Subject: Folding camera drone for the travel range

Hello,

We sell travel electronics and want a small folding camera quadcopter for hikers and families who would never carry a full-size one. It should look like a good mini drone but sell at the budget end, so cost matters a great deal. We expect 60,000 a year.

Ready to fly, it must weigh less than 250 g, the limit of the lightest registration class. Folded, with nothing taken off, it must fit our pouch, which is 150 x 115 x 65 mm inside. One battery should give 16 minutes of hover. Full thrust should be at least 1.7 times the weight, so that it can hold its place in a breeze.

The camera records 1080p and must tilt from level to straight down in flight. The aircraft needs satellite positioning and must work with our existing remote: 2.4 GHz for control, 5 GHz for video.

Owners set it up by hand, without tools. The arms must stay put in flight and in the bag. People will lean on an open arm, so it must take a 10 N push at the motor, in the opening direction. The battery is swapped by hand and charged outside the aircraft. Its case must be of UL 94 V-0 material. We don't want motors coming back as wearing parts.

It flies in dry weather, at 0 to 40 °C, and lands on hard, flat ground.

We assemble in house and have a board line. Around us are moulders, press shops, machinists, die casters, spring makers, printers, finishers, and cable and battery suppliers.

Please send us a concept we can tool.

Regards,
Product management

# The design

**What the pouch and the scales demand**

I budget 217 g, or 2.13 N. Each rotor then lifts 0.53 N in hover and needs 0.90 N for the 1.7 ratio. I design each arm for 1.2 N of thrust. The harder load is the hand: 10 N at 78.3 mm from the hinge is 783 N mm.

**Design decisions**

1. **Arms on two storeys.** All four arms swing about upright pins. The front pair sits 26 mm above the rear pair and folds back; the rear pair folds forward beneath it. The rotor rises 21.3 mm above its arm's datum and the beam hangs 3.7 mm below, so 1.0 mm is left between storeys. With all arms on one level, the folded beams would lie side by side and add 9.8 mm a side: 102 mm becomes about 122, too wide for the pouch. The cost is a folding order: blades, rear arms, front arms.

2. **Large rotors with folding blades.** Each rotor is 124 mm across (5.2 mm to the blade pivot, 57 mm to the tip). Induced power goes with 1/diameter, so a 100 mm rotor would want about a quarter more and miss 16 minutes. A rigid 124 mm propeller, laid along a folded front arm, would stretch the folded length to about 185 mm. So each blade turns on its own post, and spin holds it out.

3. **Direct brushless drive.** Geared brushed motors are cheaper, but brushes and gears wear. A bought 1404 outrunner of 2,200 rpm/V gives 60/(2π x 2,200) = 4.3 mN m per amp, so 13 mN m at the 3 A limit, before losses. The rotor asks for an estimated 6 mN m in hover and 12 at full power. That leaves 8% for losses, so full power isn't shown; a thrust stand must settle it, and a shortfall needs a motor of lower KV.

4. **A hinge without wobble.** The arm's eye turns on a 4.3 mm boss, its lower part on the lower body and its upper part on the top cover, clamped by a 1.7 x 12 screw. Moulded play alone would let the motor rock. An O-ring, squeezed from 1.8 to 1.4 mm, therefore presses the eye up with about 18 N against a rib that reaches 6 mm toward the motor. It holds about 105 N mm; full thrust tips with 1.03 N x 72 mm = 74 N mm, or about 62 once the arm's own weight is taken off. At 1.2 N it is about 74, so the ring must keep 13 N after tolerances and set; if a sum shows less, its cord must grow.

5. **Stops for the hand, a click for the air.** The ends of the slots in the shells stop the arms. The open stop bears only 10.3 mm out along a rear arm, so the hand's push becomes 783/10.3 = 76 N there. Braces tie these wall ends to the nearest screw bosses. A steel leaf clicks into a notch 0.9 mm deep at each end of the swing. It holds an estimated 130 N mm against 25 in flight. On the cam it carries 28 N over a 22 mm span: 28 x 22/4 = 154 N mm, or about 1,000 MPa in a 4.5 x 0.45 mm section. Full-hard 301 yields at about 965 MPa, so it needs a harder spring temper.

6. **Wires past the pivot.** Motor and lamp wires run inside the arm, round the pivot and out through the eye's roof. They are laid in sideways through a gate, with plugs already fitted, and the undercover's tongue shuts it. A loop takes up the fold. The hollow front legs hold the aerials, one for control and one for video, away from the boards.

7. **The battery as a drawer.** A pack loaded from above would need a door where the main board lies. Mine slides out of the tail. Two 1,300 mAh cells give 7.4 V x 1.3 Ah = 9.6 Wh. At an estimated 32 W in hover, with a tenth kept back, that is 16 minutes. A thumb under the latch tab and a finger on the ledge above draw it out. The cells have 1.35 mm to swell.

8. **A camera that hides its own drive.** A servo beside the camera would need a linkage and more width. A 6 mm servo, 20.1 mm long, fits on the tilt axis inside the 24 mm housing. Even 15 g hung 10 mm off the axis asks for 1.5 mN m; the servo is rated at 10. The bracket stands on four silicone dampers.

9. **Boards placed by what disturbs them.** The flight board lies over the pack and carries all four speed controllers. The compass sits in the nose, away from the pack, and the two battery wires run together so that their fields largely cancel. The 1 W video board sits in the belly on an aluminium spreader above open slots.

**Making 60,000 a year**

- Shells: PC-ABS, injection moulded, walls 1.1 mm. Draft and straight draws keep side cores to the top cover, pack tub and pack cap.
- Arms, undercovers and blades: moulded PA6-GF30, for stiffness in thin sections.
- Bay frame, camera parts, meshes, vents and key: moulded ABS. Pack tub, lid and cap: ABS V0.
- Lenses and nose window: moulded PC. Camera window: die-cut PC sheet.
- Detent leaves and heat spreader: stamped. Dampers: moulded silicone.
- Flight and pack boards: our board line.
- Bought: motors, servo, camera, radio and satellite modules, cells, connectors, O-rings, shims and 70 small screws.

**Putting it together**

1. Build the pack: pad, cells and board in the tub, lid welded, cap snapped on.
2. Build each arm: lamp, lens, motor, wires, undercover.
3. Build the camera into its bracket, and the bracket into the belly cover with the video board.
4. Into the lower body go O-rings, shims, arms, rear leaves, bay frame, front leaves, boards, nose inserts and the power key.
5. Close the top cover with three shell screws and four hinge screws from below.
6. Plug in the belly and fix it with four screws. Fit the blades, then slide in the pack.

For service the belly comes off first, because the camera covers one shell screw. With the top cover off, a front arm lifts out. Changing a rear leaf also needs the bay frame lifted, since that keeps it down.

**Against the brief**

- Under 250 g: 217 g by estimate; to be weighed.
- Pouch 150 x 115 x 65 mm: met, at 136 x 102 x 59 mm over pods and folded blades.
- 16 minutes of hover: 16 by calculation, with no slack, so cold or aged cells would miss it, and a margin needs cells of higher capacity; to be tested.
- Thrust 1.7 times weight: 4 x 1.03/2.13 = 1.9 by estimate; to be tested.
- Camera level to straight down: met, 90 degrees. 1080p: met by the module.
- Satellite positioning: fitted. Remote on 2.4 and 5 GHz: aerials cover both; pairing to be tested.
- Arms stay put: to be tested.
- 10 N on an open arm: to be tested, with 76 N at the rear stop, once its wall's stress is worked out.
- Set-up and battery swap by hand: met; 130/78.3 = 1.7 N at the motor frees an arm, and a thumb the pack.
- Charging outside: the pack's socket brings out the cells' middle tap for balancing; the charger is still to be designed.
- V-0 battery case: grade chosen; its rating at the 1.0 mm lid is to be confirmed.
- Motors not a wearing part: the flight motors have no brushes or gears; the life of their bearings and of the geared tilt servo is to be tested.
- 0 to 40 °C: to be tested, above all the video board's temperature.
- Hard, flat ground: clearance met, with about 3 mm under the belly; the legs' touchdown load has yet to be calculated.
- Budget price: not costed; this needs suppliers' quotes and your target price.

**Weak spots**

- The belly clears the ground by about 3 mm at its front, so hard ground only.
- The motors are open to air, which dry weather allows, and so to sand; beach use, if you want it, needs screened motors with shielded bearings.
- The camera's plastic gears have no clutch against a knock; one must be added.
- The leaf works at high stress and needs grease; its fatigue life stays open.

design.py (build123d, millimetres) builds the pieces and their assembly, and ends with product, the parts list, where each made piece names the folder of its shop programs. Its other words: bodies: what moves as one, the first standing still; joins: how the copies of a body hold; joints: a tree, each at 0 in the pose drawn; after: joints that move first; holds_by: the pair that keeps a setting, or hand, or load; stops: copies that meet at the end of a range; cables: drawn only; order: each copy with the way it comes from, and how far; show: about six seconds of the product at work; comes_out: pulls right out; limbs: a latch, tab or flap that bends as part of its piece; yearly: how many are made in a year; spec: the ratings, loads, sizes and flows of such a product; drives: what moves each axis; tools: tool points with their payload; balances: it walks, flies, swims or balances. Part 1 of 3:

FILE: design.py
"""Folding camera quadcopter: nose toward -y, +x is its left side. It is drawn level, as it hovers; landed, it rests on legs and feet, 1.6 degrees nose down."""
from functools import cache
from math import acos, atan2, cos, degrees, hypot, radians, sin, tan

from build123d import *


# ---------------------------------------------------------------- mouldings in general
WALL = 1.1
RIB = 1.0
DRAFT = 1.0
FINE_DRAFT = 0.6  # ribs, bosses and bores
PLAY = 0.1
LEAD_IN = 0.3
FAR = 200
LOW = (Align.CENTER, Align.CENTER, Align.MIN)
HIGH = (Align.CENTER, Align.CENTER, Align.MAX)
SIDES = (1, -1)
# thread-forming screws: pilot, clearance hole, recess for the head, boss
SMALL_PILOT, SMALL_CLEAR, SMALL_HEAD, SMALL_BOSS = 1.1, 1.6, 3.0, 3.1
SHELL_PILOT, SHELL_CLEAR, SHELL_HEAD, SHELL_BOSS = 1.35, 2.0, 3.6, 3.8

# ---------------------------------------------------------------- body
# corners of the seam between top cover and lower body, from nose to tail; it crosses the nose at its widest line
NOSE = (16.4, -75.4, 42.6)
CHEEK = (27.2, -61.4, 42.6)
SHOULDER = (30.5, -24, 42.6)
SHOULDER_END = (30.6, -20.6, 34.6)
WAIST = (21.2, -8.7, 28.6)
HIP_ROOT = (21.2, 13, 18)
HIP_FRONT = (30.2, 27, 18)
HIP_REAR = (30.2, 43, 18)
TAIL = (21, 50.5, 18)
FRONT_SEAM, REAR_SEAM, TAIL_Y = NOSE[2], TAIL[2], TAIL[1]
# roof: y, height of the crown, height of the crease, fall of the bevel outside the crease
ROOF = [(-80, 48.3, 48.0, 0.04), (-62, 50.5, 49.8, 0.14), (-42, 51.8, 50.8, 0.24), (-22, 52.3, 51.0, 0.31),
        (0, 51.8, 50.5, 0.33), (25, 50.1, 49.0, 0.36), (54, 47.0, 46.2, 0.4)]
CREASE_X = 16
BELLY_Z, CEILING_Z, HIP_TOP = 5.4, 32.2, 28
CHIN = (0, -42, BELLY_Z)
CHIN_LEAN = 13
TAIL_KNEE = (0, 49.4, 31.4)
EDGE_R = 1.0
SCOOP_R, SCOOP_WIDTH = 13.6, 28  # hollow over the camera
SHELL_SCREWS = [(0, -69.3), (23, -51), (-23, -51)]
SPIGOT_DEPTH = 0.8
EYE = [(17.7, 46.2), (26, 46.2), (26, 39), (21.8, 38.7), (17.7, 42.2)]  # seen from the front
MESH_LINE = ((17.7, -67.2), (26, -61.9))
MESH_THICK, MESH_PITCH = 1.2, 1.4
GATE_ROOM = 0.5  # over each mesh's upper tab, for the stub of its gate
WINDOW_SIZE, WINDOW_Z = (10.6, 2.8), 42.9
VENT_AT, VENT_SIZE, VENT_SLOPE = (28.6, 43.9), (13.3, 3.3), 3.5
KEY_AT, KEY_D, KEY_TOP, KEY_SEAT, KEY_FLANGE, KEY_STROKE = (0, -10.5), 5.8, 52.1, 50.6, 8, 0.25
KEY_PAD, KEY_PAD_FITTED = (3.5, 1.5), 1.05  # foam between key and switch takes up the shells' tolerances
KEY_SKIRT_GAP = KEY_PAD_FITTED + KEY_STROKE  # over the switch's body: the switch clicks before the skirt lands, however far the pad gives
FOOT_AT, FOOT_TIP, FOOT_ROOT = (14.2, 46), (3, 3.2), (5.6, 8.4)
# belly cover: its edge in side view, scoops along its sides, louvres across its floor
DECK_Z = 14
BELLY_EDGE = [(-60, 25.8), (-41.5, 25.8), (-37.6, DECK_Z), (6.5, DECK_Z), (7.5, 0), (-60, 0)]
SIDE_SCOOPS, SCOOP_X, SCOOP_TOP = [(-31, -19.5), (-16.8, -5.5)], 15.4, 9.8
CHIN_SCOOP, CHIN_VENT_Y, CHIN_VENT_D = (9, -36.5, 7), -39.5, 1.2
LOUVRES, LOUVRE_SIZE = (-21, -11.5), (25, 4.6)
FLOW_AT, FLOW_HOLE = (0, 0.5), 3.2
BELLY_SCREWS = [(17.1, -23.5), (17.1, -9)]  # in the roofs of the scoops
BELLY_DOWEL, DOWEL_D = (15.4, -13.6), 1.8
VIDEO_AT, VIDEO_SIZE, VIDEO_SCREW_X, SPREADER_Z, SPREADER_THICK = (0, -16), (20.6, 21), 7.5, 9.9, 0.6
VIDEO_SOCKET_AT, VIDEO_SOCKET_SIZE, VIDEO_AERIAL_AT = (4.4, 5), (7.8, 4.5, 1.2), (-8.6, -4.5)  # on the module; plugged from above

# ---------------------------------------------------------------- pack, bay frame and boards
PACK_HALF, PACK_FRONT, PACK_REAR, PACK_LOW, PACK_TOP, PACK_WALL = 15.7, -25.4, 45.3, 18.25, 37.9, 1.1
PACK_TRAVEL, PACK_CHAMFER, LID_THICK = 77, 0.8, 1.0
CAP_Y, CAP_Z, CAP_HALF = 39.8, 30.9, 16.85
# the cap's two cheeks snap over barbs on the tub's sides
CHEEK_X, CHEEK_Z, BARB_Y, BARB_Z, BARB_X = (15.75, 16.7), (22.4, 30.6), (42, 44), (24.4, 28.6), 16.2
LEDGE_Z, GRIP_RIBS = 28, (52, 53.4)  # a finger on the cap's ledge and the thumb under the latch draw the pack
# the cells lie on a foam pad, behind a bulkhead; 1.35 is free above them, so they may swell by 9% before the foam has to give
CELL_SIZE, CELL_Y, CELL_PAD, BULKHEAD_Y = (28, 61, 7.7), 13.2, (26, 52, 0.8), -18.7
CELL_Z = PACK_LOW + PACK_WALL + CELL_PAD[2]
PACK_BOARD_SIZE, PACK_BOARD_Y, PACK_BOARD_Z, BACKING_X = (28.6, 17.2, 0.8), -21, 28.1, 6.4
TAB_X, POWER_WIRE = 10, 1.5  # 20 AWG
CELL_TABS = [(side * TAB_X, CELL_Z + (cell + 0.5) * CELL_SIZE[2]) for side, cell in ((1, 1), (-1, 1), (-1, 0), (1, 0))]  # plus and minus of the upper, then of the lower cell
LATCH_WIDTH, LATCH_ROOT, LATCH_BARB, LATCH_DEPTH, LATCH_END, LATCH_LIFT, LATCH_ROOM = 16, 36.6, 49.15, 1.15, 55.5, 5.8, 1.55
SOCKET_SIZE, SOCKET_Z, BLADE_PITCH, SOCKET_FUNNEL = (13, 3.5, 5.2), 34.1, 3, 0.6
POLES = [k * BLADE_PITCH for k in (1.5, 0.5, -0.5, -1.5)]  # thermistor, plus, minus, middle tap
RAIL_X, RAIL_WIDTH, RAIL_RAMP = 9.5, 1.3, (41, 46.5, 1.5)  # the ramp: from, to, fall
FRAME_Z, FRAME_WALL, FRAME_HALF, FRAME_NOSE, FRAME_FRONT, FRAME_REAR = 38.2, 1.0, 16, -57, -28, 39
MOUTH_LENGTH, MOUTH_FLARE = 3, 1.1
SHELF_END = -15.6
GROMMET_X, GROMMET_Z, GROMMET_D, GROMMET_WAIST, GROMMET_BORE, COAX_D = 13.4, 45.4, 4.2, 3.2, 2, 0.6
CHANNEL_HALF, CHANNEL_X, CHANNEL_TOP = 1.35, 17.8, 34  # holds a rear arm's leads flat on the outside of the bay's wall
FRAME_SCREWS = [(20.9, -45.6, FRAME_Z), (19.8, 44.6, REAR_SEAM)]
BOARD_SIZE, BOARD_AT = (31, 62, 1.0), (0, 6.5, 41.6)
BOARD_SCREWS = [(12.6, -3.5), (12.6, 17.5)]
PLUG_SIZE, PLUG_PITCH = (7.8, 4.5, 1.6), 1.2  # five poles; the satellite module's has six
# sockets on the flight board: x, y, angle
PLUGS = {"front left": (10.2, -20.8, 0), "front right": (-10.2, -20.8, 0), "rear left": (10.2, 33.8, 180), "rear right": (-10.2, 33.8, 180),
         "satellite": (11.6, 7, 90), "video": (-11.6, 7, 270), "status lamp": (0, 33.8, 180)}
SUPPLY_PADS, AERIAL_SOCKET = [(2.2, -21.4), (-2.2, -21.4)], (7.8, 14)
SWITCH_SIZE, SWITCH_HEIGHT = (6, 6, 3.5), 5
GPS_AT, GPS_SCREW_X = (0, -54, 41.4), 12.5  # far forward, which keeps its compass away from the pack's current
MOTOR_AMPS = 3  # each speed controller's limit

# ---------------------------------------------------------------- camera, about its tilt axis
TILT_AT, TILT_RANGE = (0, -61.3, 21.1), 90
CAMERA_SIZE, CAMERA_FACE, CAMERA_REACH, CAMERA_WALL = (24, 19.4), (21.6, 15), 12.7, 1.0
GLASS_SIZE, GLASS_R, GLASS_THICK = (19.4, 12.8), 2.8, 0.8
LENS_D, LENS_HOLE, SENSOR_Y, SENSOR_SCREWS = 7, 7.5, -4.6, [(6.1, 3.1), (-6.1, -3.1)]  # an M7 lens barrel
CAMERA_SCREW_Z = 6.5
TRUNNION_D, TRUNNION_BORE, TRUNNION_END = 6.4, 4.4, 13.4
SERVO_D, SERVO_FLATS, SERVO_ENDS, CRADLE_X, SHAFT_D, SHAFT_FLAT, SHAFT_END = 6, 5, (-9.3, 10.8), 8.85, 2, 0.5, 15.3
DRUM_X, DRUM_R, DRUM_STEP, DRUM_END, DRUM_CAP_R = 12.3, 8.4, 15.7, 19.3, 5.2
FORK_X, FORK_HALF, FORK_END = (12.5, 17.1), 4.4, 21.6
BRACKET_SCREWS, BRACKET_SEAT = [(16.6, 0), (-16.6, 0), (0, 20.4)], 2.2  # two halves, screwed through the drums
DAMPERS, DAMPER_D, DAMPER_WAIST, DAMPER_BORE, DAMPER_LIP = [(11.8, 25.3), (4.8, 30.4)], 5.8, 4.6, 3.1, 1.5
BRACKET_WALL, DAMPER_SQUEEZE = 1.0, 0.15
PLATE_FRONT, PLATE_KNEE, PLATE_REAR = 18, 27.4, (8, 34)  # the damper plate, ribbed as deep as the forks

# ---------------------------------------------------------------- arms, in their own frame: x outward, z = 0 under the neck
HINGE_X, HINGE_Y = 24.4, 30.5
FRONT_ARM_Z, REAR_ARM_Z = 37.4, 11.4
SPLAY, FRONT_FOLD, REAR_FOLD = 31, 122, 120
ARM_LENGTH, ARM_OFFSET, ARM_WIDTH = 78, 6.5, 9.8
EYE_R, KNEE_X = 5.7, 10
NECK_TOP, BEAM_TOP, BEAM_BOTTOM = 6.4, 9.2, -3.7
TOP_RAMP, LOW_RAMP, RAMP_SKEW = (19.6, 22), (21.5, 26), 0.42
ARM_WALL = 1.0
POD_R, POD_TOP = 9.9, 8.6
BUMPER_REACH, BUMPER_WIDTH, BUMPER_TOP = 13, 11, 5.2
MOTOR_AT = (ARM_LENGTH, ARM_OFFSET)
PIVOT_D, PIVOT_BORE, HUB_D, PIVOT_SPLIT, PIVOT_SEAT, SHIM_THICK, SLOT_PLAY = 4.3, 4.5, 6.5, 4.2, -2.8, 0.25, 0.3
# an O-ring under the shim presses the eye up with 18 N against the top cover's collar and a rib that reaches 6 toward the motor:
# that holds 105 N mm, and full thrust asks 62
COLLAR_D, STEADY_REACH, RING_CORD, RING_FITTED, RING_SEAT_D, HINGE_SCREW = 5.8, 6, 1.8, 1.4, 7.6, 12
GROMMET_AT = (GROMMET_X, -HINGE_Y, GROMMET_Z)
FRONT_STOP_Y, REAR_STOP_Y = -17.8, 20.8  # ribs behind the fold stops; pressed harder, an arm lands its pod on the body
FRONT_OPEN_STOP, REAR_OPEN_STOP, BRACE_DROP = (28.6, -45.9), (27.5, 45.3), 0.5  # braces tie these wall ends to the nearest screw boss, and stay under the seam
WIRE_R, WIRE_EXIT, WIRE_GATE = 4.0, 210, 1.2  # the leads are laid in through a gate in the eye's wall, which a tongue of the undercover shuts
CAM_R, NOTCH_R, NOTCH_DEPTH = 6.2, 2.35, 0.9  # the detent's cam, between its two notches
# detent leaf, free to rock and slide in its slots: 10 N at a stop, 28 N and 1,000 MPa on the cam; greased, it clicks an arm home and holds about 130 N mm against 25 in flight
LEAF_LENGTH, LEAF_HEIGHT, LEAF_THICK, LEAF_BEND, LEAF_FLANK, LEAF_FLAT = 25, 4.5, 0.45, 1.8, 45, 0.45
LEAF_BACK, LEAF_Z, LEAF_SPAN, LEAF_LEAD_IN = 7.05, 1.9, 22, 0.5
COVER_SCREWS = [(14, ARM_OFFSET, 0), (48, ARM_OFFSET, BEAM_BOTTOM), (65.5, ARM_OFFSET, BEAM_BOTTOM), (ARM_LENGTH + 9.5, ARM_OFFSET, BEAM_BOTTOM)]
CUP_DEPTH, CUP_TOP, CUP_D = 1.2, 2.1, 4.8
LEG_ROOT, LEG_R, LEG_TAPER, LEG_X, LEG_LENGTH = (8.9, 11.4), 3.9, 4.1, 3.45, 30.2
AERIAL_SIZE = (0.6, 3.4, 24)  # stuck flat on the leg's inner wall
PEG_AT, PEG_SIZE, PEG_HOOK = (-3.8, 5.6), (2.2, 1.7, 3.2), 1.2  # hooks for a rotor guard, each under a window
DRAIN_AT, DRAIN_SIZE = (62.2, 2.6), (2.2, 1.2)
RIM_NOTCH_ANGLE, RIM_NOTCH = 27, 1.2
LENS_X, LENS_WIDTH, LENS_Z = (10.2, 12.1), 5.4, 2.5
# motor, in the arm's heights
MOTOR_SEAT, MOTOR_SCREW_R, MOTOR_SCREW_ANGLES = 5.6, 5.6, (60, 180, 300)
LOBE_WIDTH, NEST_HEIGHT, PLUG_SLOT_R, PLUG_SLOT = 3.4, 1.5, 6.1, (2, 8)  # a nest for each lobe of the base; the lead's plug passes the slot
BELL_D, BELL_Z, BELL_BORE, STATOR_D, STATOR_Z = 18.5, (9.2, 16), 17.2, 14.6, (10.2, 14.2)
BEARING_Z, MOTOR_SHAFT_D = (6.6, 12), 1.5
POST_X, POST_D, POST_TOP = 5.2, 3, 20.4
ROOT_D, ROOT_Z = 6.6, (16.1, 21.3)
# blade: span, leading edge, trailing edge, height on the pivot line, pitch angle, thickness
BLADE = [(2.2, 2.0, -2.0, 19.3, 17, 1.7), (5.5, 2.8, -3.7, 19.4, 18, 1.5), (10, 4.1, -7.0, 19.4, 17.5, 1.3), (17, 5.2, -10.2, 18.8, 16, 1.2),
         (24, 5.3, -10.9, 18.0, 15, 1.1), (33, 4.7, -9.6, 17.3, 14, 1.05), (42, 3.7, -7.5, 17.0, 12.5, 1.0), (50, 2.7, -5.5, 16.9, 11.5, 0.95), (57, 1.7, -4.0, 16.8, 11, 0.9)]
BLADE_CAMBER, BLADE_SWING = 0.035, (-126.5, 138.2)
AEROFOIL = {0.02: 0.6, 0.08: 0.9, 0.3: 1, 0.65: 0.94}  # along the chord: share of the thickness
BLADE_EDGE, BLADE_TAIL = 0.3, (0.8, 0.8)  # the trailing edge, and the length and thickness of the wedge that ends in it; short enough to fill
# corner: side, end (-1 front), height, hand (+1: the rotor turns anticlockwise)
CORNERS = {"front left": (1, -1, FRONT_ARM_Z, -1), "front right": (-1, -1, FRONT_ARM_Z, 1),
           "rear left": (1, 1, REAR_ARM_Z, 1), "rear right": (-1, 1, REAR_ARM_Z, -1)}
FOLD = {corner: FRONT_FOLD if corner.startswith("front") else REAR_FOLD for corner in CORNERS}
NOTCH_ANGLES = (180 - SPLAY - 2, 180 - SPLAY + FRONT_FOLD + 1.5)  # just past the stops, so that the leaf holds the arm against them


def arm_place(corner, fold=0):
    side, end, z, hand = CORNERS[corner]
    heading = end * SPLAY if side > 0 else 180 - end * SPLAY
    return Location((side * HINGE_X, end * HINGE_Y, z), (0, 0, heading - hand * fold))


# ================================================================ modelling aids
def both(points):
    """Each place and its twin on the right side."""
    return [(side * p[0], *p[1:]) for p in points for side in SIDES]


def tangent(start, r, way):
    """The ends of the straight line from start to a circle about the origin, touching it anticlockwise (way = 1) or clockwise of start."""
    angle = atan2(start[1], start[0]) + way * acos(r / hypot(*start))
    return start, (r * cos(angle), r * sin(angle))


def facet(a, b, lean):
    """The plane through the edge a-b (nose to tail, left side), leaning inward as it rises."""
    along = Vector(b) - Vector(a)
    outward = Vector(along.Y, -along.X, 0).normalized()
    return Plane(a, z_dir=along.cross(Vector(0, 0, 1) - outward * tan(radians(lean))))


def cross_facet(at, lean, end):
    """A plane across the body that looks forward (end = -1) or aft, leaning inward as it rises."""
    return Plane((0, *at[1:]), z_dir=(0, end * cos(radians(lean)), sin(radians(lean))))


def faceted(facets, inset, low, high):
    """The symmetric block that the facets bound, each moved in by inset."""
    with BuildPart() as block:
        with Locations((0, 0, low)):
            Box(FAR, FAR, high - low, align=LOW)
        for plane in facets:
            o, n = plane.origin, plane.z_dir
            for side in SIDES if abs(n.X) > 1e-6 else (1,):
                split(bisect_by=Plane((side * o.X, o.Y, o.Z), z_dir=(side * n.X, n.Y, n.Z)).offset(-inset), keep=Keep.BOTTOM)
    return block.part


def across(outline, half=FAR / 2):
    """A side view (y, z) drawn right across the body."""
    with BuildPart() as bar:
        with BuildSketch(Plane.YZ):
            Polygon(*outline, align=None)
        extrude(amount=half, both=True)
    return bar.part


def lengthwise(outline, y0, y1):
    """A front view (x, z) drawn from y0 to y1."""
    with BuildPart() as bar:
        with BuildSketch(Plane.XZ.offset(-y0)):
            Polygon(*outline, align=None)
        extrude(amount=y1 - y0, dir=(0, 1, 0))
    return bar.part


def post(at, d, z0, z1, draft=FINE_DRAFT):
    """A boss or core pin: d across at z1, its free end, and thicker toward z0. A low one needs no draft."""
    height, foot = abs(z1 - z0), Plane((at[0], at[1], z0), z_dir=(0, 0, z1 - z0))
    if not draft or height < 3:
        return Solid.make_cylinder(d / 2, height, foot)
    return Solid.make_cone(d / 2 + height * tan(radians(draft)), d / 2, height, foot)


def pin(at, d, z0, z1):
    """A plain pin for a small screw's hole."""
    return post(at, d, z0, z1, 0)


def chamfered(at, d, z0, z1, lead_in=LEAD_IN):
    """A pivot, spigot or dowel with a lead-in at its free end z1."""
    way = 1 if z1 > z0 else -1
    shoulder = z1 - way * lead_in
    return post(at, d, z0, shoulder) + Solid.make_cone(d / 2, d / 2 - lead_in, lead_in, Plane((*at, shoulder), z_dir=(0, 0, way)))


def funnel(at, d, z0, z1, flare):
    """The lead-in of a hole: d across at z0, and flare wider all round at z1."""
    return Solid.make_cone(d / 2, d / 2 + flare, abs(z1 - z0), Plane((*at, z0), z_dir=(0, 0, z1 - z0)))


def rib(x0, x1, y0, y1, z0, z1, draft=FINE_DRAFT):
    """A rib or pad with these sizes at z1, its free end, and thicker toward z0."""
    grow = abs(z1 - z0) * tan(radians(draft))
    (x0, x1), (y0, y1) = sorted((x0, x1)), sorted((y0, y1))
    rims = [Wire.make_polygon([(x0 - g, y0 - g, z), (x1 + g, y0 - g, z), (x1 + g, y1 + g, z), (x0 - g, y1 + g, z)]) for g, z in ((grow, z0), (0, z1))]
    with BuildPart() as pad:
        loft([Face(rim) for rim in rims], ruled=True)
    return pad.part


def brace(start, end, z0, z1):
    """A rib from one point (x, y) to another."""
    run = Vector(end) - Vector(start)
    return Location(start, degrees(atan2(run.Y, run.X))) * rib(0, run.length, -RIB / 2, RIB / 2, z0, z1)


def drafted(outline, z0, z1, draft=DRAFT):
    """An outline (x, y) at z0, narrowing toward z1."""
    with BuildPart() as pad:
        with BuildSketch(Plane.XY.offset(z0)):
            Polygon(*outline, align=None)
        face = pad.pending_faces[0]
        extrude(face if face.normal_at().Z * (z1 - z0) > 0 else -face, amount=abs(z1 - z0), taper=draft)
    return pad.part


def brick(x0, x1, y0, y1, z0, z1):
    return Solid.make_box(abs(x1 - x0), abs(y1 - y0), abs(z1 - z0), Plane((min(x0, x1), min(y0, y1), min(z0, z1))))


# ================================================================ the body's skin
SEAM = [p[1:] for p in (SHOULDER, SHOULDER_END, WAIST, HIP_ROOT)]


@cache
def below_seam():
    return across([(-FAR, -FAR), (FAR, -FAR), (FAR, REAR_SEAM), *SEAM[::-1], (-FAR, FRONT_SEAM)])


@cache
def under_roof(inset):
    """All that lies under the crowned roof and its two bevels."""
    with BuildPart() as roof:
        for y, crown, crease, fall in ROOF:
            edge = (2.5 * CREASE_X, crease - inset - 1.5 * CREASE_X * fall)
            with BuildSketch(Plane.XZ.offset(-y)):
                with BuildLine():
                    ThreePointArc((CREASE_X, crease - inset), (0, crown - inset), (-CREASE_X, crease - inset))
                    Polyline((-CREASE_X, crease - inset), (-edge[0], edge[1]), (-edge[0], 0), (edge[0], 0), edge, (CREASE_X, crease - inset))
                make_face()
        loft()
    return roof.part


def upright(edges):
    return [e for e in edges if abs((e @ 1 - e @ 0).normalized().Z) > 0.8]


@cache
def upper_skin(inset=0.0):
    """Head, trunk and hips above the seam; with inset, the room inside."""
    low, high = REAR_SEAM - 2 - inset, 60
    with BuildPart() as head:
        add(faceted([cross_facet(NOSE, 3, -1), facet(NOSE, CHEEK, 2), facet(CHEEK, SHOULDER, DRAFT), facet(SHOULDER_END, WAIST, 7),
                     cross_facet(HIP_ROOT, 0, 1)], inset, low, high))
        fillet([e for e in upright(head.edges()) if e.center().Y < -15], 2 - inset)
    with BuildPart() as hips:
        add(faceted([facet(HIP_ROOT, HIP_FRONT, DRAFT), facet(HIP_FRONT, HIP_REAR, DRAFT), facet(HIP_REAR, TAIL, 2),
                     facet((*HIP_FRONT[:2], HIP_TOP), (*HIP_REAR[:2], HIP_TOP), 77), cross_facet((0, 4, 0), 0, -1),
                     cross_facet((0, 55, 0), 0, 1)], inset, low, HIP_TOP + 3.5))
        if not inset:
            fillet([e for e in hips.edges() if abs(e.center().X) > 21 and e.center().Z > low + 1], EDGE_R)
    with BuildPart() as skin:
        add(faceted([facet(WAIST, HIP_ROOT, 4), cross_facet((0, -30, 0), 0, -1), cross_facet((0, 56, 0), 0, 1)], inset, low, high))
        add(head.part)
        split(bisect_by=cross_facet(TAIL_KNEE, 17, 1).offset(-inset), keep=Keep.BOTTOM)
        add(under_roof(inset), mode=Mode.INTERSECT)
        if not inset:
            roof = [f for f in skin.faces() if f.geom_type == GeomType.BSPLINE and f.normal_at().Z > 0.8]
            rim = [e for f in roof for e in f.edges()]
            chamfer([e for e in rim if sum(e.is_same(other) for other in rim) == 1], 0.5)
        add(hips.part)
        split(bisect_by=cross_facet(TAIL, 5, 1).offset(-inset), keep=Keep.BOTTOM)
    return skin.part


@cache
def lower_skin(inset=0.0):
    """Head, trunk and hips below the seam; with inset, the room inside."""
    high, floor = FRONT_SEAM + 3 + inset, BELLY_Z + inset
    with BuildPart() as head:
        add(faceted([cross_facet(NOSE, -10, -1), facet(NOSE, CHEEK, -8), facet(CHEEK, SHOULDER, -DRAFT), facet(SHOULDER_END, WAIST, -DRAFT),
                     facet((27, -61, 38.2), (29.5, -20.4, 32.4), -63), cross_facet((0, -75, 40.7), -55, -1), cross_facet((0, -66, 34.2), -83, -1),
                     cross_facet((0, 2, 0), 0, 1)], inset, CEILING_Z - 9 + inset, high))
        fillet([e for e in head.edges() if e.center().Z < high - 0.1 and min((e @ 0).Y, (e @ 1).Y) < -15 and e.center().Z > 25], 1.9 - inset)
        with Locations(TILT_AT):
            Cylinder(SCOOP_R + inset, SCOOP_WIDTH + 2 * inset, rotation=(0, 90, 0), mode=Mode.SUBTRACT)
    with BuildPart() as trunk:
        add(faceted([facet(WAIST, HIP_ROOT, -5), cross_facet(CHIN, -CHIN_LEAN, -1), cross_facet((0, 26, 0), 0, 1)], inset, floor, 36))
        fillet([e for e in trunk.edges() if e.center().Z < 35 and e.center().Y < 20], 1.6 - inset)
    with BuildPart() as hips:
        add(faceted([facet(HIP_ROOT, HIP_FRONT, -DRAFT), facet(HIP_FRONT, HIP_REAR, -DRAFT), facet(HIP_REAR, TAIL, -3), cross_facet(TAIL, -DRAFT, 1),
                     cross_facet((0, TAIL_Y, REAR_SEAM - 1.4), -13, 1), cross_facet((0, 44, BELLY_Z), -62, 1), facet((*HIP_FRONT[:2], 7.6), (*HIP_REAR[:2], 7.6), -78), cross_facet((0, 4, 0), 0, -1)], inset, floor, REAR_SEAM + 6))
        if not inset:
            fillet([e for e in hips.edges() if floor + 0.1 < e.center().Z < REAR_SEAM + 5 and e.center().Y > 12], EDGE_R)
    with BuildPart() as skin:
        add([head.part, trunk.part, hips.part])
    return skin.part


# ================================================================ arms
@cache
def arm_plan(inset=0.0):
    """Eye, knee and beam seen from above."""
    half = ARM_WIDTH / 2
    with BuildSketch() as plan:
        with BuildLine():
            outer, inner = tangent((KNEE_X - 4, ARM_OFFSET + half), EYE_R, 1), tangent((KNEE_X, ARM_OFFSET - half), EYE_R, -1)
            Polyline(*inner[::-1], (ARM_LENGTH, ARM_OFFSET - half), (ARM_LENGTH, ARM_OFFSET + half), *outer)
            ThreePointArc(outer[1], (-EYE_R, 0), inner[1])
        make_face()
        fillet([v for v in plan.vertices() if KNEE_X - 5 < v.X < KNEE_X + 1 and v.Y > 0], 7)
        if inset:
            offset(amount=-inset)
    return plan.sketch


@cache
def bumper_plan(inset=0.0):
    """The pod with its blunt nose, seen from above."""
    with BuildSketch() as plan:
        with BuildLine():
            r = POD_R + 0.15
            left, right = (tangent((BUMPER_REACH - 1, side * BUMPER_WIDTH / 2), r, side) for side in SIDES)
            Line(*left)
            ThreePointArc(left[1], (-r, 0), right[1])
            Line(*right[::-1])
            ThreePointArc(right[0], (BUMPER_REACH, 0), left[0])
        make_face()
        fillet([v for v in plan.vertices() if v.X > BUMPER_REACH - 2], 3.5)
        if inset:
            offset(amount=-inset)
    return Pos(MOTOR_AT) * plan.sketch


def over_ramp(neck_z, beam_z, ramp, shift=0.0):
    """All that lies above a face which steps from the neck's height to the beam's on a skewed ramp."""
    with BuildPart() as space:
        with BuildSketch(Plane.XZ.offset(-ARM_OFFSET)):
            Polygon((-60, neck_z), (ramp[0] + shift, neck_z), (ramp[1] + shift, beam_z), (FAR, beam_z), (FAR, 80), (-60, 80), align=None)
        extrude(amount=60, dir=Vector(-RAMP_SKEW, 1, 0).normalized(), both=True)
    return space.part


@cache
def arm_skin():
    with BuildPart() as beam:
        with BuildSketch(Plane.XY.offset(BEAM_BOTTOM)):
            add(arm_plan())
        extrude(amount=BEAM_TOP - BEAM_BOTTOM + 1, taper=FINE_DRAFT)
        add(over_ramp(NECK_TOP, BEAM_TOP, TOP_RAMP), mode=Mode.SUBTRACT)
        fillet([e for e in beam.edges() if min((e @ 0).Z, (e @ 1).Z) > NECK_TOP - 0.1 and e.center().X < ARM_LENGTH - 1
                and abs((e @ 0).Y - (e @ 1).Y) < 1 and e.center().X > TOP_RAMP[1] + 5], 0.7)
        with Locations((*MOTOR_AT, POD_TOP)):
            Cone(POD_R - 0.2, POD_R + 1.4, 1.6, align=LOW, mode=Mode.SUBTRACT)
    with BuildPart() as pod:
        with BuildSketch(Plane.XY.offset(BEAM_BOTTOM)):
            add(bumper_plan())
        extrude(amount=BUMPER_TOP - BEAM_BOTTOM, taper=DRAFT)
    with BuildPart() as skin:
        add([beam.part, pod.part, post(MOTOR_AT, 2 * POD_R - 0.5, BEAM_BOTTOM, POD_TOP, DRAFT)])
    return skin.part


@cache
def over_arm_seam():
    return over_ramp(ARM_WALL, BEAM_BOTTOM + ARM_WALL, LOW_RAMP, 0.4)


@cache
def arm_room(wall=ARM_WALL):
    """The hollow of beam, neck and pod, open below."""
    low = BEAM_BOTTOM - 1
    with BuildPart() as beam:
        with BuildSketch(Plane.XY.offset(low)):
            add(arm_plan(wall))
        extrude(amount=BEAM_TOP - low, taper=FINE_DRAFT)
        add(over_ramp(NECK_TOP - wall, BEAM_TOP - wall, TOP_RAMP, 0.45 * wall), mode=Mode.SUBTRACT)
        add(post(MOTOR_AT, 2 * (POD_R - 1 + wall), BEAM_TOP + 1, MOTOR_SEAT - wall - 0.2), mode=Mode.SUBTRACT)
    with BuildPart() as pod:
        with BuildSketch(Plane.XY.offset(low)):
            add(bumper_plan(wall))
        extrude(amount=MOTOR_SEAT - wall - 0.1 - low, taper=DRAFT)
        add(rib(ARM_LENGTH + POD_R - 0.8 - wall, ARM_LENGTH + 20, -10, 25, BEAM_TOP, LENS_Z - wall), mode=Mode.SUBTRACT)
    with BuildPart() as room:
        add([beam.part, pod.part])
    return room.part


def on_pod(x, y):
    return (ARM_LENGTH + x, ARM_OFFSET + y)


def polar(r, angle):
    return (r * cos(radians(angle)), r * sin(radians(angle)))


PLUG_SLOT_ANGLE = sum(MOTOR_SCREW_ANGLES[:2]) / 2
MOTOR_WIRE_HOLE = polar(PLUG_SLOT_R, PLUG_SLOT_ANGLE)


def detent_cam(z0, z1, inset=0.0):
    """The raised part of the eye's rim, on which the leaf rides from one notch to the other."""
    middle = sum(NOTCH_ANGLES) / 2
    sector = drafted([(0, 0), polar(20, NOTCH_ANGLES[0]), polar(20, middle), polar(20, NOTCH_ANGLES[1])], z0 - 1, z1 + 1, 0)
    return (post((0, 0), 2 * (CAM_R - inset) - 0.06, z0, z1) - pin((0, 0), 2 * EYE_R - 1, z0 - 1, z1 + 1)) & sector


def notch_places():
    return [polar(CAM_R - NOTCH_DEPTH + NOTCH_R, angle) for angle in NOTCH_ANGLES]


def wire_gate(half, r0, r1, z0, z1):
    return Rot(0, 0, WIRE_EXIT) * rib(r0, r1, -half, half, z0, z1)


def lobe_nest(angle):
    """Centres and clocks one lobe of the motor's base."""
    nest = rib(MOTOR_SCREW_R + 0.7, POD_R - 1, -2.6, 2.6, MOTOR_SEAT - 0.2, MOTOR_SEAT + NEST_HEIGHT)
    nest -= funnel((MOTOR_SCREW_R, 0), LOBE_WIDTH + PLAY, MOTOR_SEAT - 0.3, MOTOR_SEAT + NEST_HEIGHT + 0.1, LEAD_IN)
    return Location((*MOTOR_AT, 0), (0, 0, angle)) * nest


@cache
def make_arm_ccw():
    """Arm of the front right and rear left corners."""
    with BuildPart() as arm:
        add(arm_skin())
        add(arm_room(), mode=Mode.SUBTRACT)
        for x, y, z in COVER_SCREWS:
            roof = NECK_TOP if x < TOP_RAMP[0] else BEAM_TOP if x < ARM_LENGTH else LENS_Z
            add(post((x, y), SMALL_BOSS, roof - 0.5, z + CUP_TOP))
            add(pin((x, y), SMALL_PILOT, z, z + CUP_DEPTH + 4.5), mode=Mode.SUBTRACT)
        add(over_arm_seam(), mode=Mode.INTERSECT)
        add(post((0, 0), HUB_D, NECK_TOP - 0.5, 0))  # the hub passes the cover and stands on the shim
        add(post((0, 0), PIVOT_BORE, -0.5, NECK_TOP + 0.5), mode=Mode.SUBTRACT)
        # the detent's cam with its notches for open and folded; the leaf is slid in at the first
        add(detent_cam(ARM_WALL, NECK_TOP))
        add([post(at, 2 * NOTCH_R, NECK_TOP + 1, 0) for at in notch_places()], mode=Mode.SUBTRACT)
        add(funnel(notch_places()[0], 2 * NOTCH_R, NECK_TOP - 0.8, NECK_TOP + 0.1, LEAF_LEAD_IN), mode=Mode.SUBTRACT)
        # wire outlet in the eye's roof, open to the side through its gate
        with BuildSketch(Plane.XY.offset(NECK_TOP - 2)):
            SlotArc(Edge.make_circle(WIRE_R, start_angle=WIRE_EXIT - 13, end_angle=WIRE_EXIT + 13), 1.25)
        extrude(amount=3, mode=Mode.SUBTRACT)
        add(wire_gate(WIRE_GATE / 2, WIRE_R, CAM_R + 1, 0, NECK_TOP + 0.5), mode=Mode.SUBTRACT)
        # motor seat
        add(post(MOTOR_AT, 2 * (POD_R - 1.35), POD_TOP + 1, MOTOR_SEAT, DRAFT), mode=Mode.SUBTRACT)
        add([lobe_nest(angle) for angle in MOTOR_SCREW_ANGLES])
        with Locations((*MOTOR_AT, MOTOR_SEAT)):
            Cylinder(2, 4, mode=Mode.SUBTRACT)
            with Locations(*[polar(MOTOR_SCREW_R, a) for a in MOTOR_SCREW_ANGLES]):
                Cylinder(0.95, 4, mode=Mode.SUBTRACT)
        with BuildSketch(Plane((*on_pod(*MOTOR_WIRE_HOLE), MOTOR_SEAT - 2))):
            RectangleRounded(*PLUG_SLOT, 0.3, rotation=PLUG_SLOT_ANGLE)
        extrude(amount=2.5, mode=Mode.SUBTRACT)
        with Locations(Location((*on_pod(*polar(POD_R - 0.8, RIM_NOTCH_ANGLE)), POD_TOP), (0, 0, RIM_NOTCH_ANGLE))):
            Box(3, RIM_NOTCH, 2 * RIM_NOTCH, mode=Mode.SUBTRACT)
        # pocket for the lamp's lens, with a well that the lamp passes on its wires
        add(rib(ARM_LENGTH + LENS_X[0], ARM_LENGTH + 15, ARM_OFFSET - LENS_WIDTH / 2, ARM_OFFSET + LENS_WIDTH / 2, POD_TOP, LENS_Z), mode=Mode.SUBTRACT)
        add(rib(ARM_LENGTH + LENS_X[0] + 0.1, ARM_LENGTH + LENS_X[0] + 1.2, ARM_OFFSET + 1.35, ARM_OFFSET + LENS_WIDTH / 2 - 0.02, LENS_Z + 0.5, LENS_Z - 1.6), mode=Mode.SUBTRACT)
    return arm.part


def mirrored(part, about=Plane.XZ):
    with BuildPart() as twin:
        add(part)
        mirror(about=about, mode=Mode.REPLACE)
    return twin.part


def make_arm_cw():
    """Arm of the front left and rear right corners."""
    return mirrored(make_arm_ccw())


def leg(wall=0.0):
    """The tapered front leg; with wall, its hollow."""
    with BuildPart() as body:
        root = ARM_WALL + 0.1 if wall else 0.3
        with BuildSketch(Plane((*on_pod(LEG_X, 0), BEAM_BOTTOM - root))):
            RectangleRounded(LEG_ROOT[0] - 2 * wall, LEG_ROOT[1] - 2 * wall, LEG_R - wall)
        extrude(amount=LEG_LENGTH + root - wall, taper=LEG_TAPER)
        mirror(about=Plane.XY.offset(BEAM_BOTTOM), mode=Mode.REPLACE)
        if not wall:
            chamfer(body.edges().group_by(Axis.Z)[0], 0.4)
    return body.part


def hook_windows():
    """The steel that forms the top of each guard hook comes through the cover."""
    x = ARM_LENGTH + PEG_AT[0] - PEG_SIZE[0] / 2
    return [rib(x - PEG_HOOK - PLAY, x, y - PEG_SIZE[1] / 2 - PLAY, y + PEG_SIZE[1] / 2 + PLAY, BEAM_BOTTOM + ARM_WALL + 0.2, BEAM_BOTTOM - PEG_SIZE[2] + RIB)
            for y in (ARM_OFFSET + PEG_AT[1], ARM_OFFSET - PEG_AT[1])]


@cache
def undercover(with_leg):
    with BuildPart() as cover:
        with BuildSketch(Plane.XY.offset(BEAM_BOTTOM)):
            add(arm_plan(0.08))
            add(bumper_plan(0.02))
        extrude(amount=NECK_TOP)
        add(over_ramp(0, BEAM_BOTTOM, LOW_RAMP), mode=Mode.INTERSECT)
        add(over_arm_seam(), mode=Mode.SUBTRACT)
        add([detent_cam(0, ARM_WALL, 0.02), wire_gate(WIRE_GATE / 2 - PLAY, EYE_R - 0.85, CAM_R - 0.15, 0.5, NECK_TOP - 0.2)])
        if with_leg:
            add(leg())
            add(leg(ARM_WALL), mode=Mode.SUBTRACT)
        for x, y, z in COVER_SCREWS:
            add(post((x, y), CUP_D, z + 0.5, z + CUP_TOP))
            add(post((x, y), SMALL_HEAD, z - 0.05, z + CUP_DEPTH), mode=Mode.SUBTRACT)
            with Locations((x, y, z)):
                Cylinder(SMALL_CLEAR / 2, CUP_TOP + 1, align=LOW, mode=Mode.SUBTRACT)
        for side in SIDES:
            x, y = on_pod(PEG_AT[0], side * PEG_AT[1])
            add(rib(x - PEG_SIZE[0] / 2, x + PEG_SIZE[0] / 2, y - PEG_SIZE[1] / 2, y + PEG_SIZE[1] / 2, BEAM_BOTTOM + 0.5, BEAM_BOTTOM - PEG_SIZE[2], 2))
            add(brick(x - PEG_SIZE[0] / 2 - PEG_HOOK, x, y - PEG_SIZE[1] / 2, y + PEG_SIZE[1] / 2, BEAM_BOTTOM - PEG_SIZE[2], BEAM_BOTTOM - PEG_SIZE[2] + RIB))
            with Locations((DRAIN_AT[0], ARM_OFFSET + side * DRAIN_AT[1], BEAM_BOTTOM)):
                Box(*DRAIN_SIZE, 2 * ARM_WALL + PLAY, mode=Mode.SUBTRACT)
            # lips that locate the cover between the beam's walls
            y = ARM_OFFSET + side * (ARM_WIDTH / 2 - ARM_WALL - 0.15)
            add(rib(32, 43, y, y - side * RIB, BEAM_BOTTOM + 0.5, BEAM_BOTTOM + CUP_TOP))
            add(rib(52, 60, y, y - side * RIB, BEAM_BOTTOM + 0.5, BEAM_BOTTOM + CUP_TOP))
        Cylinder(HUB_D / 2 + 1.5 * PLAY, 4, mode=Mode.SUBTRACT)
        add(hook_windows(), mode=Mode.SUBTRACT)
        with Locations(*notch_places()):
            Cylinder(NOTCH_R, 4, mode=Mode.SUBTRACT)
    return cover.part


def make_leg_cover_right():
    return undercover(True)


def make_leg_cover_left():
    return mirrored(undercover(True))


def make_arm_cover_left():
    return undercover(False)


def make_arm_cover_right():
    return mirrored(undercover(False))


def make_pod_lens():
    """About the motor's axis. The lamp sits in the slot across its back."""
    with BuildPart() as lens:
        add(brick(LENS_X[0] + 0.05, LENS_X[1], -LENS_WIDTH / 2 + 0.05, LENS_WIDTH / 2 - 0.05, LENS_Z, BUMPER_TOP - 0.3))
        fillet(lens.edges().filter_by(Axis.Y).group_by(Axis.X)[-1].sort_by(Axis.Z)[-1], 0.5)
        add(brick(LENS_X[0], LENS_X[0] + 0.9, -5, 5, LENS_Z, LENS_Z + 1.2), mode=Mode.SUBTRACT)
    return lens.part


def make_detent_leaf():
    """Its back lies on z = 0 and its nose rises in the middle."""
    r, t, a = LEAF_BEND, LEAF_THICK, LEAF_FLANK
    foot = LEAF_LENGTH / 2 - (2 * r + t) * sin(radians(a)) - LEAF_FLAT * cos(radians(a))
    with BuildPart() as leaf:
        with BuildSketch(Plane.XZ):
            with BuildLine():
                flat = Line((-LEAF_LENGTH / 2, t / 2), (foot - LEAF_LENGTH / 2, t / 2))
                rise = JernArc(flat @ 1, flat % 1, r + t / 2, a)
                flank = PolarLine(rise @ 1, LEAF_FLAT, a)
                JernArc(flank @ 1, flank % 1, r + t / 2, -a)
                mirror(about=Plane.YZ)
            trace(line_width=t)
        extrude(amount=LEAF_HEIGHT / 2, both=True)
    return leaf.part


# ================================================================ blades
def blade_line(row, u):
    """The point of a section's mean line, u = 0 at the leading edge and 1 at the trailing edge."""
    span, lead, trail, height, pitch, _ = row
    y = lead + u * (trail - lead)
    return Vector(span, y, height + y * tan(radians(pitch)) + 4 * BLADE_CAMBER * (lead - trail) * (u * (1 - u) - 0.22))


def blade_section(row):
    """One curve over the back, round the nose and along the face, closed by the tail's wedge."""
    _, lead, trail, _, _, thick = row
    stations = [*[(u, k * thick) for u, k in AEROFOIL.items()], (1 - BLADE_TAIL[0] / (lead - trail), BLADE_TAIL[1]), (1, BLADE_EDGE)]
    (*back, back_edge), (*face, face_edge) = ([blade_line(row, u) + (0, 0, way * t / 2) for u, t in stations] for way in SIDES)
    steps = [u ** 0.5 for u in (*AEROFOIL, 0.93)]
    outline = Edge.make_spline([*back[::-1], blade_line(row, 0), *face], parameters=[*[-s for s in steps[::-1]], 0, *steps])
    return Face(Wire([outline, *Wire.make_polygon([face[-1], face_edge, back_edge, back[-1]], close=False).edges()]))


@cache
def make_blade_ccw():
    with BuildPart() as blade:
        loft([blade_section(row) for row in BLADE])
        with Locations((0, 0, ROOT_Z[0])):
            Cylinder(ROOT_D / 2, ROOT_Z[1] - ROOT_Z[0], align=LOW)
            Cylinder(POST_D / 2 + PLAY, ROOT_Z[1] - ROOT_Z[0], align=LOW, mode=Mode.SUBTRACT)
        with Locations((0, 0, POST_TOP - PLAY)):
            Cylinder(2.35, 2, align=LOW, mode=Mode.SUBTRACT)
    return blade.part


def make_blade_cw():
    return mirrored(make_blade_ccw())


# ================================================================ shells
def handed(part, corner):
    return arm_place(corner) * (part if CORNERS[corner][3] > 0 else part.mirror(Plane.XZ))


def hinge_slot(fold):
    """What a neck sweeps; its two ends are the arm's stops."""
    with BuildPart() as slot:
        with BuildSketch(Plane.XY.offset(-SLOT_PLAY)):
            for angle in (0, -fold):
                add(arm_plan(0.04), rotation=angle)
            middle = [Vector(KNEE_X, ARM_OFFSET), Vector(4 * KNEE_X, ARM_OFFSET)]
            Polygon((0, 0), *[p.rotate(Axis.Z, -fold) for p in middle], polar(6 * KNEE_X, -fold / 2), *middle[::-1], align=None)
            Circle(EYE_R + SLOT_PLAY)
        extrude(amount=NECK_TOP + 2 * SLOT_PLAY)
    return slot.part


@cache
def hinge_slots():
    return [handed(hinge_slot(FOLD[corner]), corner) for corner in CORNERS]

def hinges():
    return [(side * HINGE_X, end * HINGE_Y, z) for side, end, z, _ in CORNERS.values()]


def leaf_seats(end, base):
    """The slotted blocks that hold both ends of the two detent leaves at the front (end = -1) or the rear."""
    z = (FRONT_ARM_Z if end < 0 else REAR_ARM_Z) + LEAF_Z
    back = HINGE_X - LEAF_BACK
    with BuildPart() as seats:
        for side in SIDES:
            for way in SIDES:
                y0, y1 = end * HINGE_Y + way * LEAF_SPAN / 2, end * HINGE_Y + way * (LEAF_LENGTH / 2 + PLAY)
                add(rib(side * (back - 1.2), side * (back + 2.3), y0, y1 + way * 1.3, base, z + LEAF_HEIGHT))
                add(rib(side * back, side * (back + 1), y0 - way, y1, z + LEAF_HEIGHT + 1, z), mode=Mode.SUBTRACT)
                mouth = [(back - LEAF_LEAD_IN - PLAY, PLAY), (back + PLAY, -1.1), (back + 1 - PLAY, -1.1), (back + 1 + LEAD_IN, PLAY)]
                add(lengthwise([(side * x, z + LEAF_HEIGHT + up) for x, up in mouth], *sorted((y0 - way, y1))), mode=Mode.SUBTRACT)
    return seats.part


def steady_rib(corner, reach, z0, z1):
    """From a hinge's collar toward its motor; thrust leans the eye on it."""
    toward = CORNERS[corner][3] * degrees(atan2(ARM_OFFSET, ARM_LENGTH))
    return arm_place(corner) * Rot(0, 0, toward) * rib(COLLAR_D / 2 - 0.5, reach, -WALL / 2, WALL / 2, z0, z1)


def mesh_y(x):
    (x0, y0), (x1, y1) = MESH_LINE
    return y0 + (x - x0) * (y1 - y0) / (x1 - x0)


def behind_mesh(front, back):
    """The slab between two planes parallel to the left nose mesh."""
    return drafted([(10, mesh_y(10) + front), (35, mesh_y(35) + front), (35, mesh_y(35) + back), (10, mesh_y(10) + back)], 30, 55, 0)


def eye_prism(grow=0.0):
    with BuildPart() as prism:
        with BuildSketch(Plane.XZ.offset(55)) as outline:
            Polygon(*EYE[::-1], align=None)
            fillet(outline.vertices(), 1.5)
            if grow:
                offset(amount=grow)
        extrude(amount=25, dir=(0, -1, 0))
    return prism.part


def mesh_tabs(grow=0.0):
    x0, x1, low, high = 22.4 - grow, 24.4 + grow, EYE[3][1] - 0.5 - grow, EYE[0][1] + 0.6 + grow
    tip = [(x1, high + GATE_ROOM), (x0, high + GATE_ROOM)] if grow else [(x1, high - LEAD_IN), (x1 - LEAD_IN, high), (x0 + LEAD_IN, high), (x0, high - LEAD_IN)]
    return lengthwise([(x0, low), (x1, low), *tip], -80, -55) & behind_mesh(-grow, MESH_THICK + grow)


def eye_blocks(root_z):
    """The stock round both nose meshes, drafted from root_z to the seam."""
    x0, x1, back = EYE[0][0] - WALL - 0.1, 29, MESH_THICK + 1.3
    left = drafted([(x0, -80), (x1, -80), (x1, mesh_y(x1) + back), (x0, mesh_y(x0) + back)], root_z, FRONT_SEAM + (0.5 if root_z < FRONT_SEAM else -0.5))
    return [left, left.mirror(Plane.YZ)]


def nose_openings():
    """The seats of both meshes, and the lamp's window."""
    left = (eye_prism() & behind_mesh(-30, MESH_THICK + 1.6)) + mesh_tabs(0.05)
    with BuildPart() as window:
        with BuildSketch(Plane((0, NOSE[1] + 2.2, WINDOW_Z), x_dir=(1, 0, 0), z_dir=(0, -1, 0))):
            SlotOverall(WINDOW_SIZE[0] + PLAY, WINDOW_SIZE[1] + PLAY)
        extrude(amount=4)
    return [left, left.mirror(Plane.YZ), window.part]


def vent_plane(side):
    wall = facet(WAIST, HIP_ROOT, 4)
    n, (y, z) = wall.z_dir, VENT_AT
    x = wall.origin.X - (n.Y * (y - wall.origin.Y) + n.Z * (z - wall.origin.Z)) / n.X
    along = Vector(0, cos(radians(VENT_SLOPE)), -sin(radians(VENT_SLOPE)))
    along -= n * along.dot(n)
    return Plane((side * x, y, z), x_dir=(side * along.X, along.Y, along.Z), z_dir=(side * n.X, n.Y, n.Z))


def vent_window(side):
    with BuildPart() as window:
        with BuildSketch(vent_plane(side).offset(-WALL - 0.3)):
            RectangleRounded(VENT_SIZE[0] + 2.4 * PLAY, VENT_SIZE[1] + 2.8 * PLAY, 0.8)
        extrude(amount=40, dir=(side, 0, 0))
    return window.part


def cap_space(grow=0.0):
    """The part of the tail that belongs to the pack's cap."""
    with BuildPart() as space:
        add(across([(CAP_Y - grow, CAP_Z - grow), (70, CAP_Z - grow - 0.3), (70, 70), (CAP_Y - grow - 0.4, 70)], 40))
        fillet(space.edges().filter_by(Axis.X).sort_by_distance((0, CAP_Y, CAP_Z))[0], 3)
        add(rib(-CAP_HALF - 2 * grow, CAP_HALF + 2 * grow, CAP_Y + 4, 70, PACK_LOW - 30 * grow, CAP_Z + 2))
    return space.part


@cache
def make_top_cover():
    with BuildPart() as inside:
        add(upper_skin(WALL))
        add(eye_blocks(52), mode=Mode.SUBTRACT)
        for at in SHELL_SCREWS:
            add(post(at, SHELL_BOSS, 53, FRONT_SEAM - 1), mode=Mode.SUBTRACT)
        for x, y, z in hinges():
            add(post((x, y), COLLAR_D, z + 20, z + NECK_TOP + SLOT_PLAY), mode=Mode.SUBTRACT)
        add([steady_rib(corner, STEADY_REACH + 2, 20, NECK_TOP + SLOT_PLAY) for corner in CORNERS], mode=Mode.SUBTRACT)
        # keepers over the front leaves, the key's seat and its guides, and the ribs behind the fold stops
        for x, y in both([(HINGE_X - LEAF_BACK + 0.3, -HINGE_Y + way * (LEAF_SPAN / 2 + 0.8)) for way in SIDES]):
            add(rib(x - 1.3, x + 1.3, y - 0.7, y + 0.7, 53, FRONT_ARM_Z + LEAF_Z + LEAF_HEIGHT + 0.2), mode=Mode.SUBTRACT)
        add(post(KEY_AT, KEY_FLANGE + 0.6, 53, KEY_SEAT), mode=Mode.SUBTRACT)
        for side in SIDES:
            add(rib(side * (KEY_FLANGE / 2 + 0.2), side * (KEY_FLANGE / 2 + 0.2 + WALL), KEY_AT[1] - 3, KEY_AT[1] + 3, 53, KEY_SEAT - 1.6), mode=Mode.SUBTRACT)
            lead_in = [(0.1, -1), (0.1, -1.7), (0.8, -1.7)]
            add(lengthwise([(side * (KEY_FLANGE / 2 + x), KEY_SEAT + z) for x, z in lead_in], KEY_AT[1] - 3.5, KEY_AT[1] + 3.5))
            add(rib(side * 20.8, side * 32, FRONT_STOP_Y - WALL / 2, FRONT_STOP_Y + WALL / 2, 53, FRONT_ARM_Z), mode=Mode.SUBTRACT)
    with BuildPart() as cover:
        add(upper_skin())
        add(inside.part, mode=Mode.SUBTRACT)
        add([below_seam(), cap_space(0.15), *hinge_slots(), *nose_openings()], mode=Mode.SUBTRACT)
        for at in SHELL_SCREWS:
            add(chamfered(at, SHELL_BOSS - 0.1, FRONT_SEAM + 1, FRONT_SEAM - SPIGOT_DEPTH))
            add(post(at, SHELL_PILOT, FRONT_SEAM - 1, FRONT_SEAM + 3.8), mode=Mode.SUBTRACT)
        add([steady_rib(corner, STEADY_REACH, NECK_TOP + 1, NECK_TOP) for corner in CORNERS])
        for x, y, z in hinges():
            add([post((x, y), COLLAR_D - PLAY, z + NECK_TOP + 1, z + NECK_TOP), chamfered((x, y), PIVOT_D, z + NECK_TOP + 0.5, z + PIVOT_SPLIT)])
            mouth, end = z + PIVOT_SPLIT - 0.1, z + PIVOT_SEAT + HINGE_SCREW + 0.8 if y < 0 else HIP_TOP - 1.6
            add(post((x, y), SHELL_PILOT + 0.05 - 2 * (end - mouth) * tan(radians(FINE_DRAFT)), mouth, end), mode=Mode.SUBTRACT)
        with Locations((*KEY_AT, KEY_SEAT - 0.1)):
            Cylinder(KEY_D / 2 + 0.3, 4, align=LOW, mode=Mode.SUBTRACT)
        add(funnel(KEY_AT, KEY_D + 0.5, KEY_SEAT + LEAD_IN, KEY_SEAT - 0.05, LEAD_IN + 0.1), mode=Mode.SUBTRACT)
        add([vent_window(side) for side in SIDES], mode=Mode.SUBTRACT)
    return cover.part


def belly_space(grow=0.0):
    """The part of the lower skin that belongs to the belly cover."""
    return across([(y + grow, z + grow) for y, z in BELLY_EDGE], 40)


def foot_core(side, grow=0.0):
    x, y, half = side * FOOT_AT[0], FOOT_AT[1] - 0.9, 0.65 + grow
    return rib(x - half, x + half, y - half, y + half, BELLY_Z + 4, 2.4 - grow, 4)


@cache
def make_lower_body():
    with BuildPart() as inside:
        add(lower_skin(WALL))
        # deck over the belly, with the wall that steps down from it
        add(across([(-27, 0), (BELLY_EDGE[4][0] + WALL, 0), (BELLY_EDGE[3][0] + WALL, DECK_Z + WALL), (-26.7, DECK_Z + WALL)], 40), mode=Mode.SUBTRACT)
        add(eye_blocks(30), mode=Mode.SUBTRACT)
        for at in SHELL_SCREWS:
            add(post(at, SHELL_BOSS + 2, 31, FRONT_SEAM + 1), mode=Mode.SUBTRACT)
        for x, y, z in hinges():
            add(post((x, y), RING_SEAT_D, z - 11, z - SHIM_THICK - RING_FITTED), mode=Mode.SUBTRACT)
        for x, y, z in both(FRAME_SCREWS):
            add(post((x, y), SHELL_BOSS - 0.4, z - 14, z), mode=Mode.SUBTRACT)
        add(leaf_seats(1, BELLY_Z), mode=Mode.SUBTRACT)
        for side in SIDES:
            add(rib(side * 19.4, side * 28, REAR_STOP_Y - WALL / 2, REAR_STOP_Y + WALL / 2, BELLY_Z, REAR_SEAM - 1), mode=Mode.SUBTRACT)
        # braces behind the open stops; at the rear a second one closes the hip's corner to a box
        front_boss, rear_boss = SHELL_SCREWS[1], FRAME_SCREWS[1][:2]
        braces = [brace(front_boss, FRONT_OPEN_STOP, CEILING_Z, FRONT_SEAM - BRACE_DROP),
                  *[brace(rear_boss, end, BELLY_Z, REAR_SEAM - BRACE_DROP) for end in (REAR_OPEN_STOP, (rear_boss[0], TAIL_Y))]]
        add([*braces, *[part.mirror(Plane.YZ) for part in braces]], mode=Mode.SUBTRACT)
        for x, y in both(BELLY_SCREWS):
            add(rib(x * 0.91, x * 1.3, y - SMALL_BOSS / 2, y + SMALL_BOSS / 2, DECK_Z + 0.5, PACK_LOW - 0.4), mode=Mode.SUBTRACT)
    with BuildPart() as body:
        add(lower_skin())
        for x, y in both([FOOT_AT]):
            for size, at in ((FOOT_ROOT, (x, y - 2, BELLY_Z + 3)), (FOOT_TIP, (x, y, 0))):
                with BuildSketch(Plane(at)):
                    RectangleRounded(*size, 1)
            loft(ruled=True)
        add(inside.part, mode=Mode.SUBTRACT)
        add(below_seam(), mode=Mode.INTERSECT)
        for side in SIDES:
            add(rib(side * RAIL_X, side * (RAIL_X + RAIL_WIDTH), PACK_FRONT, BELLY_EDGE[4][0] + 0.5, DECK_Z + 0.5, PACK_LOW - 0.05))
            start, end, fall = RAIL_RAMP
            tail_edge = across([(44, BELLY_Z), (44, BELLY_Z + 0.6), (end + 1, BELLY_Z + 2.4), (end + 1, BELLY_Z)])
            ramp = across([(start, PACK_LOW), (start, PACK_LOW - 0.05), (end + 1, PACK_LOW - fall), (end + 1, PACK_LOW)])
            add(rib(side * RAIL_X, side * (RAIL_X + RAIL_WIDTH), BELLY_EDGE[4][0], end, BELLY_Z + 0.5, PACK_LOW - 0.05) - ramp - tail_edge)
            add(rib(side * 5.4, side * 7, NOSE[1] + 2.35, NOSE[1] + 3.85, FRONT_SEAM - 2.6, WINDOW_Z + 0.7))
            add(foot_core(side), mode=Mode.SUBTRACT)
        add([belly_space(), *hinge_slots(), *nose_openings()], mode=Mode.SUBTRACT)
        for at in SHELL_SCREWS:
            add(post(at, SHELL_BOSS, FRONT_SEAM + 1, FRONT_SEAM - SPIGOT_DEPTH), mode=Mode.SUBTRACT)
        for x, y, z in hinges():
            add(chamfered((x, y), PIVOT_D, z - 2, z + PIVOT_SPLIT))
        for x, y, seat in [(*at, FRONT_SEAM - SPIGOT_DEPTH - 1.2) for at in SHELL_SCREWS] + [(x, y, z + PIVOT_SEAT) for x, y, z in hinges()]:
            add([post((x, y), SHELL_HEAD, seat - 10, seat), post((x, y), SHELL_CLEAR, seat - 1, seat + 8, 0.5)], mode=Mode.SUBTRACT)
        for x, y, z in both(FRAME_SCREWS):
            add(pin((x, y), SMALL_PILOT, z + 0.5, z - 3.5), mode=Mode.SUBTRACT)
        add([pin(at, SMALL_PILOT, DECK_Z - 0.5, PACK_LOW) for at in both(BELLY_SCREWS)], mode=Mode.SUBTRACT)
        add([pin(at, DOWEL_D + 2 * PLAY, DECK_Z - 0.5, DECK_Z + WALL + 0.5) for at in both([BELLY_DOWEL])], mode=Mode.SUBTRACT)
        with BuildSketch(Plane.XY.offset(DECK_Z - 0.5)):
            with Locations((0, -17), (0, -4)):
                RectangleRounded(14, 10, 2)
        extrude(amount=WALL + 1, mode=Mode.SUBTRACT)
    return body.part


def scoops(wall=0.0):
    """The recesses in the belly's lower edges."""
    sides = [rib(side * (SCOOP_X - wall), side * 25, y0 - wall, y1 + wall, 3, SCOOP_TOP + wall, 6) for y0, y1 in SIDE_SCOOPS for side in SIDES]
    half, back, top = CHIN_SCOOP
    return [*sides, rib(-half - wall, half + wall, -50, back + wall, 3, top + wall, 6)]


def damper_places():
    return both([(x, y + TILT_AT[1]) for x, y in DAMPERS])


DAMPER_LOW, DAMPER_TOP = TILT_AT[2] - BRACKET_WALL - DAMPER_LIP, TILT_AT[2] + DAMPER_LIP
